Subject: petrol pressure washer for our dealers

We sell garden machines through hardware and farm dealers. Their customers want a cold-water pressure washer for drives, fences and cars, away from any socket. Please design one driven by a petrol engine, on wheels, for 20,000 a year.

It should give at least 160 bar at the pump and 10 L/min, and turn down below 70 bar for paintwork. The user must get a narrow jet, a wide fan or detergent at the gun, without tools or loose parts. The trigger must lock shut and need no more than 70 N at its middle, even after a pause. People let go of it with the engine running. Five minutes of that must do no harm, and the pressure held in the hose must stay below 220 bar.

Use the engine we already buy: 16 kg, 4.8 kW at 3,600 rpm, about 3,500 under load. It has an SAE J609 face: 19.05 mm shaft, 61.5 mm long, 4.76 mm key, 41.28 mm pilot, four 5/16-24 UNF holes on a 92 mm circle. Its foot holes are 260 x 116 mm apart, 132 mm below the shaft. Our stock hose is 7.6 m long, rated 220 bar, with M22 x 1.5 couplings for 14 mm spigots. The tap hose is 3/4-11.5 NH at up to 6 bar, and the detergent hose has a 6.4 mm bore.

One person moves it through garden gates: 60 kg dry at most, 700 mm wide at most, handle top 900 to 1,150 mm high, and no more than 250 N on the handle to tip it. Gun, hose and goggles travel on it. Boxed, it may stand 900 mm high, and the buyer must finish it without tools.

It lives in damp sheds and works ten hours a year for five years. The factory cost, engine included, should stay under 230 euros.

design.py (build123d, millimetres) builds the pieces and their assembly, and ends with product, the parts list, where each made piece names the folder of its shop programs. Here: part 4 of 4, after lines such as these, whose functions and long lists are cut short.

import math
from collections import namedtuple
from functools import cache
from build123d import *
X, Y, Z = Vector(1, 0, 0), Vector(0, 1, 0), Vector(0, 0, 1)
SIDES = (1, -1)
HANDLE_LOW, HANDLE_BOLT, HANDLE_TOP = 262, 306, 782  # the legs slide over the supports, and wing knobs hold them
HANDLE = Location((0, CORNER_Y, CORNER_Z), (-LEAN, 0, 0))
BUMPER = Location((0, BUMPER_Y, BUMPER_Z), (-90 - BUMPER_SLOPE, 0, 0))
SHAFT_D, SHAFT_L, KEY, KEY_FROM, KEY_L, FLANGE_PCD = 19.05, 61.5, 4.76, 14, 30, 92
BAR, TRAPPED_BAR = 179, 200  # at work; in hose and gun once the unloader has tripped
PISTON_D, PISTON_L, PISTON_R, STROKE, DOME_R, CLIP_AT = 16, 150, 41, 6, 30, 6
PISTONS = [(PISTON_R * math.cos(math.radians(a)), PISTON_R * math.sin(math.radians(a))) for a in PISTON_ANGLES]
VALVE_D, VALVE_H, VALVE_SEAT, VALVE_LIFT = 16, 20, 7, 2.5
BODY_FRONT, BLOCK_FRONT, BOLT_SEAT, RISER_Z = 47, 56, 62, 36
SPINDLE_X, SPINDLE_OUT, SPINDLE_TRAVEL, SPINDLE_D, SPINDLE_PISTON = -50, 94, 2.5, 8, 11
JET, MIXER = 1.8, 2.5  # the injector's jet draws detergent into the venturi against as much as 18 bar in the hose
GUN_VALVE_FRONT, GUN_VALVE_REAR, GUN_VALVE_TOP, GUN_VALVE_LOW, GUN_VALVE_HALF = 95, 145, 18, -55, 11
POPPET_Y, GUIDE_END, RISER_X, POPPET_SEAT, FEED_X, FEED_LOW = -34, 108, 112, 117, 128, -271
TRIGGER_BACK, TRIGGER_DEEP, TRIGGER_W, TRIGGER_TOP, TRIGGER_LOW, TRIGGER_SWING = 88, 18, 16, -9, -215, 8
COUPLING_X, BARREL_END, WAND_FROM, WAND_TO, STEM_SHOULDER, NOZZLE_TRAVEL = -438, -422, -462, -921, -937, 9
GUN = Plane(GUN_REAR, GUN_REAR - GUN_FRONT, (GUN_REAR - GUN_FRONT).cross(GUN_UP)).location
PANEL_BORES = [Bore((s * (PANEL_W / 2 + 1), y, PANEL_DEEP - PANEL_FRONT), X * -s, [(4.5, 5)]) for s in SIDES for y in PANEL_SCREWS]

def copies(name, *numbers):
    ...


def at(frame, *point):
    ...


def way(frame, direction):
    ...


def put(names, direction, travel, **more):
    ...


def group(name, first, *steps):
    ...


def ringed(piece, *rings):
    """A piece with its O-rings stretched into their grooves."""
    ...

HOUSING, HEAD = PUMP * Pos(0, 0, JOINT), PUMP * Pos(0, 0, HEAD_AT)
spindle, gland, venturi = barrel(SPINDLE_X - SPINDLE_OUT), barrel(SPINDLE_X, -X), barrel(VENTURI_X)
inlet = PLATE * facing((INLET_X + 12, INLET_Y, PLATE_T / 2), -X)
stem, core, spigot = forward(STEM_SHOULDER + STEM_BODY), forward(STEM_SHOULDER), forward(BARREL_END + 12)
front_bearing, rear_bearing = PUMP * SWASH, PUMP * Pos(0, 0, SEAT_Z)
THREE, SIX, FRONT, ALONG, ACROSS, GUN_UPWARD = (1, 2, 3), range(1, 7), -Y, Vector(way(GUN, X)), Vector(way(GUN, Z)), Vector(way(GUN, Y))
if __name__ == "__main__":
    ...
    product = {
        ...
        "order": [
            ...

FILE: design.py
            {"group": "power unit", "steps": [  # built and tested on the bench, the dry engine standing with its shaft upright
                {"put": ["Engine-1", "Engine covers-1", "Muffler guard-1", "Fuel tank-1", "Fuel cap-1", "Crankshaft-1"]},
                put("Key-1", X, 20), put("Engine ring-1", FRONT, 80), put("Cam housing-1", FRONT, 90),
                put(copies("Sealing washer", 1, 2, 3, 4), FRONT, 80), put(copies("Engine screw", 1, 2, 3, 4), FRONT, 100),
                put("Rear bearing seat washer-1", FRONT, 80), put("@cam", FRONT, 80),
                put("Front bearing wobble washer-1", way(front_bearing, Z), 60), put("Case ring-1", FRONT, 20),
                put("@piston housing", FRONT, 60), put(copies("Case screw", *SIX), FRONT, 100), put(copies("Seal spacer", *THREE), FRONT, 70), put(copies("Water seal", *THREE), FRONT, 70),
                put("Inlet plate-1", FRONT, 70), put("Plate screw-1", FRONT, 50), put("Plate ring-1", FRONT, 40), put(copies("Seal spacer", 4, 5, 6), FRONT, 40),
                put("@head", FRONT, 50), put(copies("Head washer", *range(1, 8)), FRONT, 20), put(copies("Head bolt", *range(1, 8)), FRONT, 110), put("@inlet", -X, 30)]},
            put("@power unit", Z, 100), {"put": copies("Mount nut", 5, 6), "path": [[0, 0, 15], [-60, 0, 0]]}, {"put": copies("Mount nut", 7, 8), "path": [[0, 0, 15], [60, 0, 0]]},
            group("breather", "Breather-1", put("Breather tag-1", -Z, 40)), put("@breather", Z, 50),
            group("bumper", "Bumper-1", put(copies("Bumper sleeve", 1, 2, 3, 4), X, 40), put(copies("Tube plug", 1, 2), way(BUMPER, Z), 15)),
            put("@bumper", way(BUMPER, -Z), 240), put(copies("Frame bolt", 1, 2), X, 60), put("Frame bolt-5", -X, 60),
            group("hook", "Gun hook-1", put("Frame nut-9", X, 70), put("Hook cap-1", Z, 35)), put("@hook", -X, 70), put(copies("Frame nut", 1, 2), -X, 25), put(copies("Frame nut", 5, 6), X, 25),
            group("rack", "Rack-1", put("Rack hanger-1", Z, 30)),
            group("handle", "Handle-1", put("@rack", way(HANDLE, Y), 40), put(copies("Rack cap", 1, 2), Z, 35), put("Panel-1", way(HANDLE, -Y), 40),
                  *[{"put": [f"Panel screw-{k}"], "path": [list(inward * 20), way(HANDLE, (0, 40, -y))]} for k, ((_, y, _), inward, _) in enumerate(PANEL_BORES, 1)]),
            put("@handle", way(HANDLE, Z), 110), *[step for k, s in zip((1, 2), SIDES) for step in (put(f"Handle bolt-{k}", X * s, 60), put(f"Wing knob-{k}", X * -s, 20))],
            ringed("Gun poppet-1", "Poppet ring-1"), group("coupling", "Spigot-1", put("Coupling nut-1", ALONG, 50)),
            group("trigger", "Trigger-1", put("Safety latch-1", ALONG, 20), put("Latch pin-1", ACROSS, 20), put("Trigger pin-1", ACROSS, 35)),
            group("sleeve", "Fan ring-1", put("Nozzle sleeve-1", -ALONG, 50)),
            group("wand", "Wand tube-1", put("Wand nipple-1", ALONG, 20), put("Nozzle stem-1", -ALONG, 20), *[{"put": [f"Barrel ring-{k}"], "in_place": "opened"} for k in (3, 4)],
                  put("Orifice-1", -ALONG, 20), put("Nozzle core-1", -ALONG, 50), put("Nozzle stop screw-1", way(core, X), 15), put("Fan blades-1", -ALONG, 10),
                  put("@sleeve", -ALONG, 70), put("Nozzle stop screw-2", way(core, X), 15)),
            group("gun", "Gun valve body-1", put("Barrel tube-1", -ALONG, 20), put("Feed tube-1", -GUN_UPWARD, 20), put("Gun nipple-1", -GUN_UPWARD, 20), put("@coupling", -ALONG, 20),
                  {"put": ["Barrel ring-2"], "in_place": "opened"}, put("Gallery plug-7", GUN_UPWARD, 20), put("@Gun poppet-1", ALONG, 70), put("Gun spring-1", ALONG, 40), put("Gun plug-1", ALONG, 20),
                  put("Right gun shell-1", ACROSS, 40), put("@trigger", -ACROSS, 40), put("Left gun shell-1", -ACROSS, 40), put(copies("Shell screw", 1, 2, 3, 4, 5), -ACROSS, 40),
                  put("Coupling grip-1", -ALONG, 80), put("@wand", -ALONG, 30)),
            put("@gun", Z, 150),
            {"put": ["Pressure hose-1"], "path": [[0, 0, 85], [120, 0, 0]]}, {"put": ["Goggles-1", "Goggle lens-1"], "path": [[0, 0, 85], [80, 0, 0]]},
        ],

        "spec": {
            "mates": [["Outlet venturi-1", "M22x1.5"], ["Gun nipple-1", "M22x1.5"], ["Cam housing-1", f"PCD {FLANGE_PCD}"]],
            "loads": [*[{"in": f"{name}-1", "bar": TRAPPED_BAR} for name in ("Head", "Outlet venturi", "Gun valve body", "Barrel tube", "Wand tube")],
                      {"joint": "shaft", "newton_metres": 12.7}, {"joint": "trigger", "newtons": 60}, {"on": "Handle-1", "newtons": 250, "way": [0, 0, -1], "at": at(HANDLE, 0, 0, HANDLE_TOP)}],
            "work": [{"drive": "shaft", "by": "motor", "out": "piston 1", "travel": STROKE, "newtons": round(BAR / 10 * math.pi * PISTON_D**2 / 4), "rated": 12700},
                     {"drive": "trigger", "by": "hand", "out": "poppet", "travel": 2, "newtons": 400}],
            "flows": [{"of": "water", "bar": 6, "in": at(inlet, 0, 0, 60), "out": at(HEAD, *PISTONS[0], RISER_Z + 2), "open": {"valve 1": VALVE_LIFT}, "shut": {"valve 1": 0}, "bore": 4},
                      {"of": "water", "bar": BAR, "in": at(HEAD, *PISTONS[0], RISER_Z + 2), "out": at(venturi, 0, 0, 40), "open": {"valve 4": VALVE_LIFT, "check ball": 3}, "shut": {"valve 4": 0, "check ball": 0}, "bore": JET},
                      {"of": "water", "bar": BAR, "in": at(GUN, FEED_X, GUN_VALVE_LOW, 0), "out": at(GUN, GUN_VALVE_FRONT, 0, 0), "open": {"trigger": TRIGGER_SWING}, "shut": {"trigger": 0}, "bore": 2}],
        },

        "show": [
            {"move": {"shaft": 720, "knob": -720, "gun": 90}, "seconds": 1.5, "steady": True},
            {"move": {"shaft": 1440, "trigger": TRIGGER_SWING, "check ball": 3, "fan": 360}, "seconds": 1.5, "steady": True},
            {"move": {"shaft": 2160, "nozzle": NOZZLE_TRAVEL, "detergent ball": 1}, "seconds": 1.5, "steady": True},
            {"move": {"shaft": 2880, "trigger": 0, "check ball": 0, "detergent ball": 0, "unloader": SPINDLE_TRAVEL}, "seconds": 1.5, "steady": True},
        ],
    }
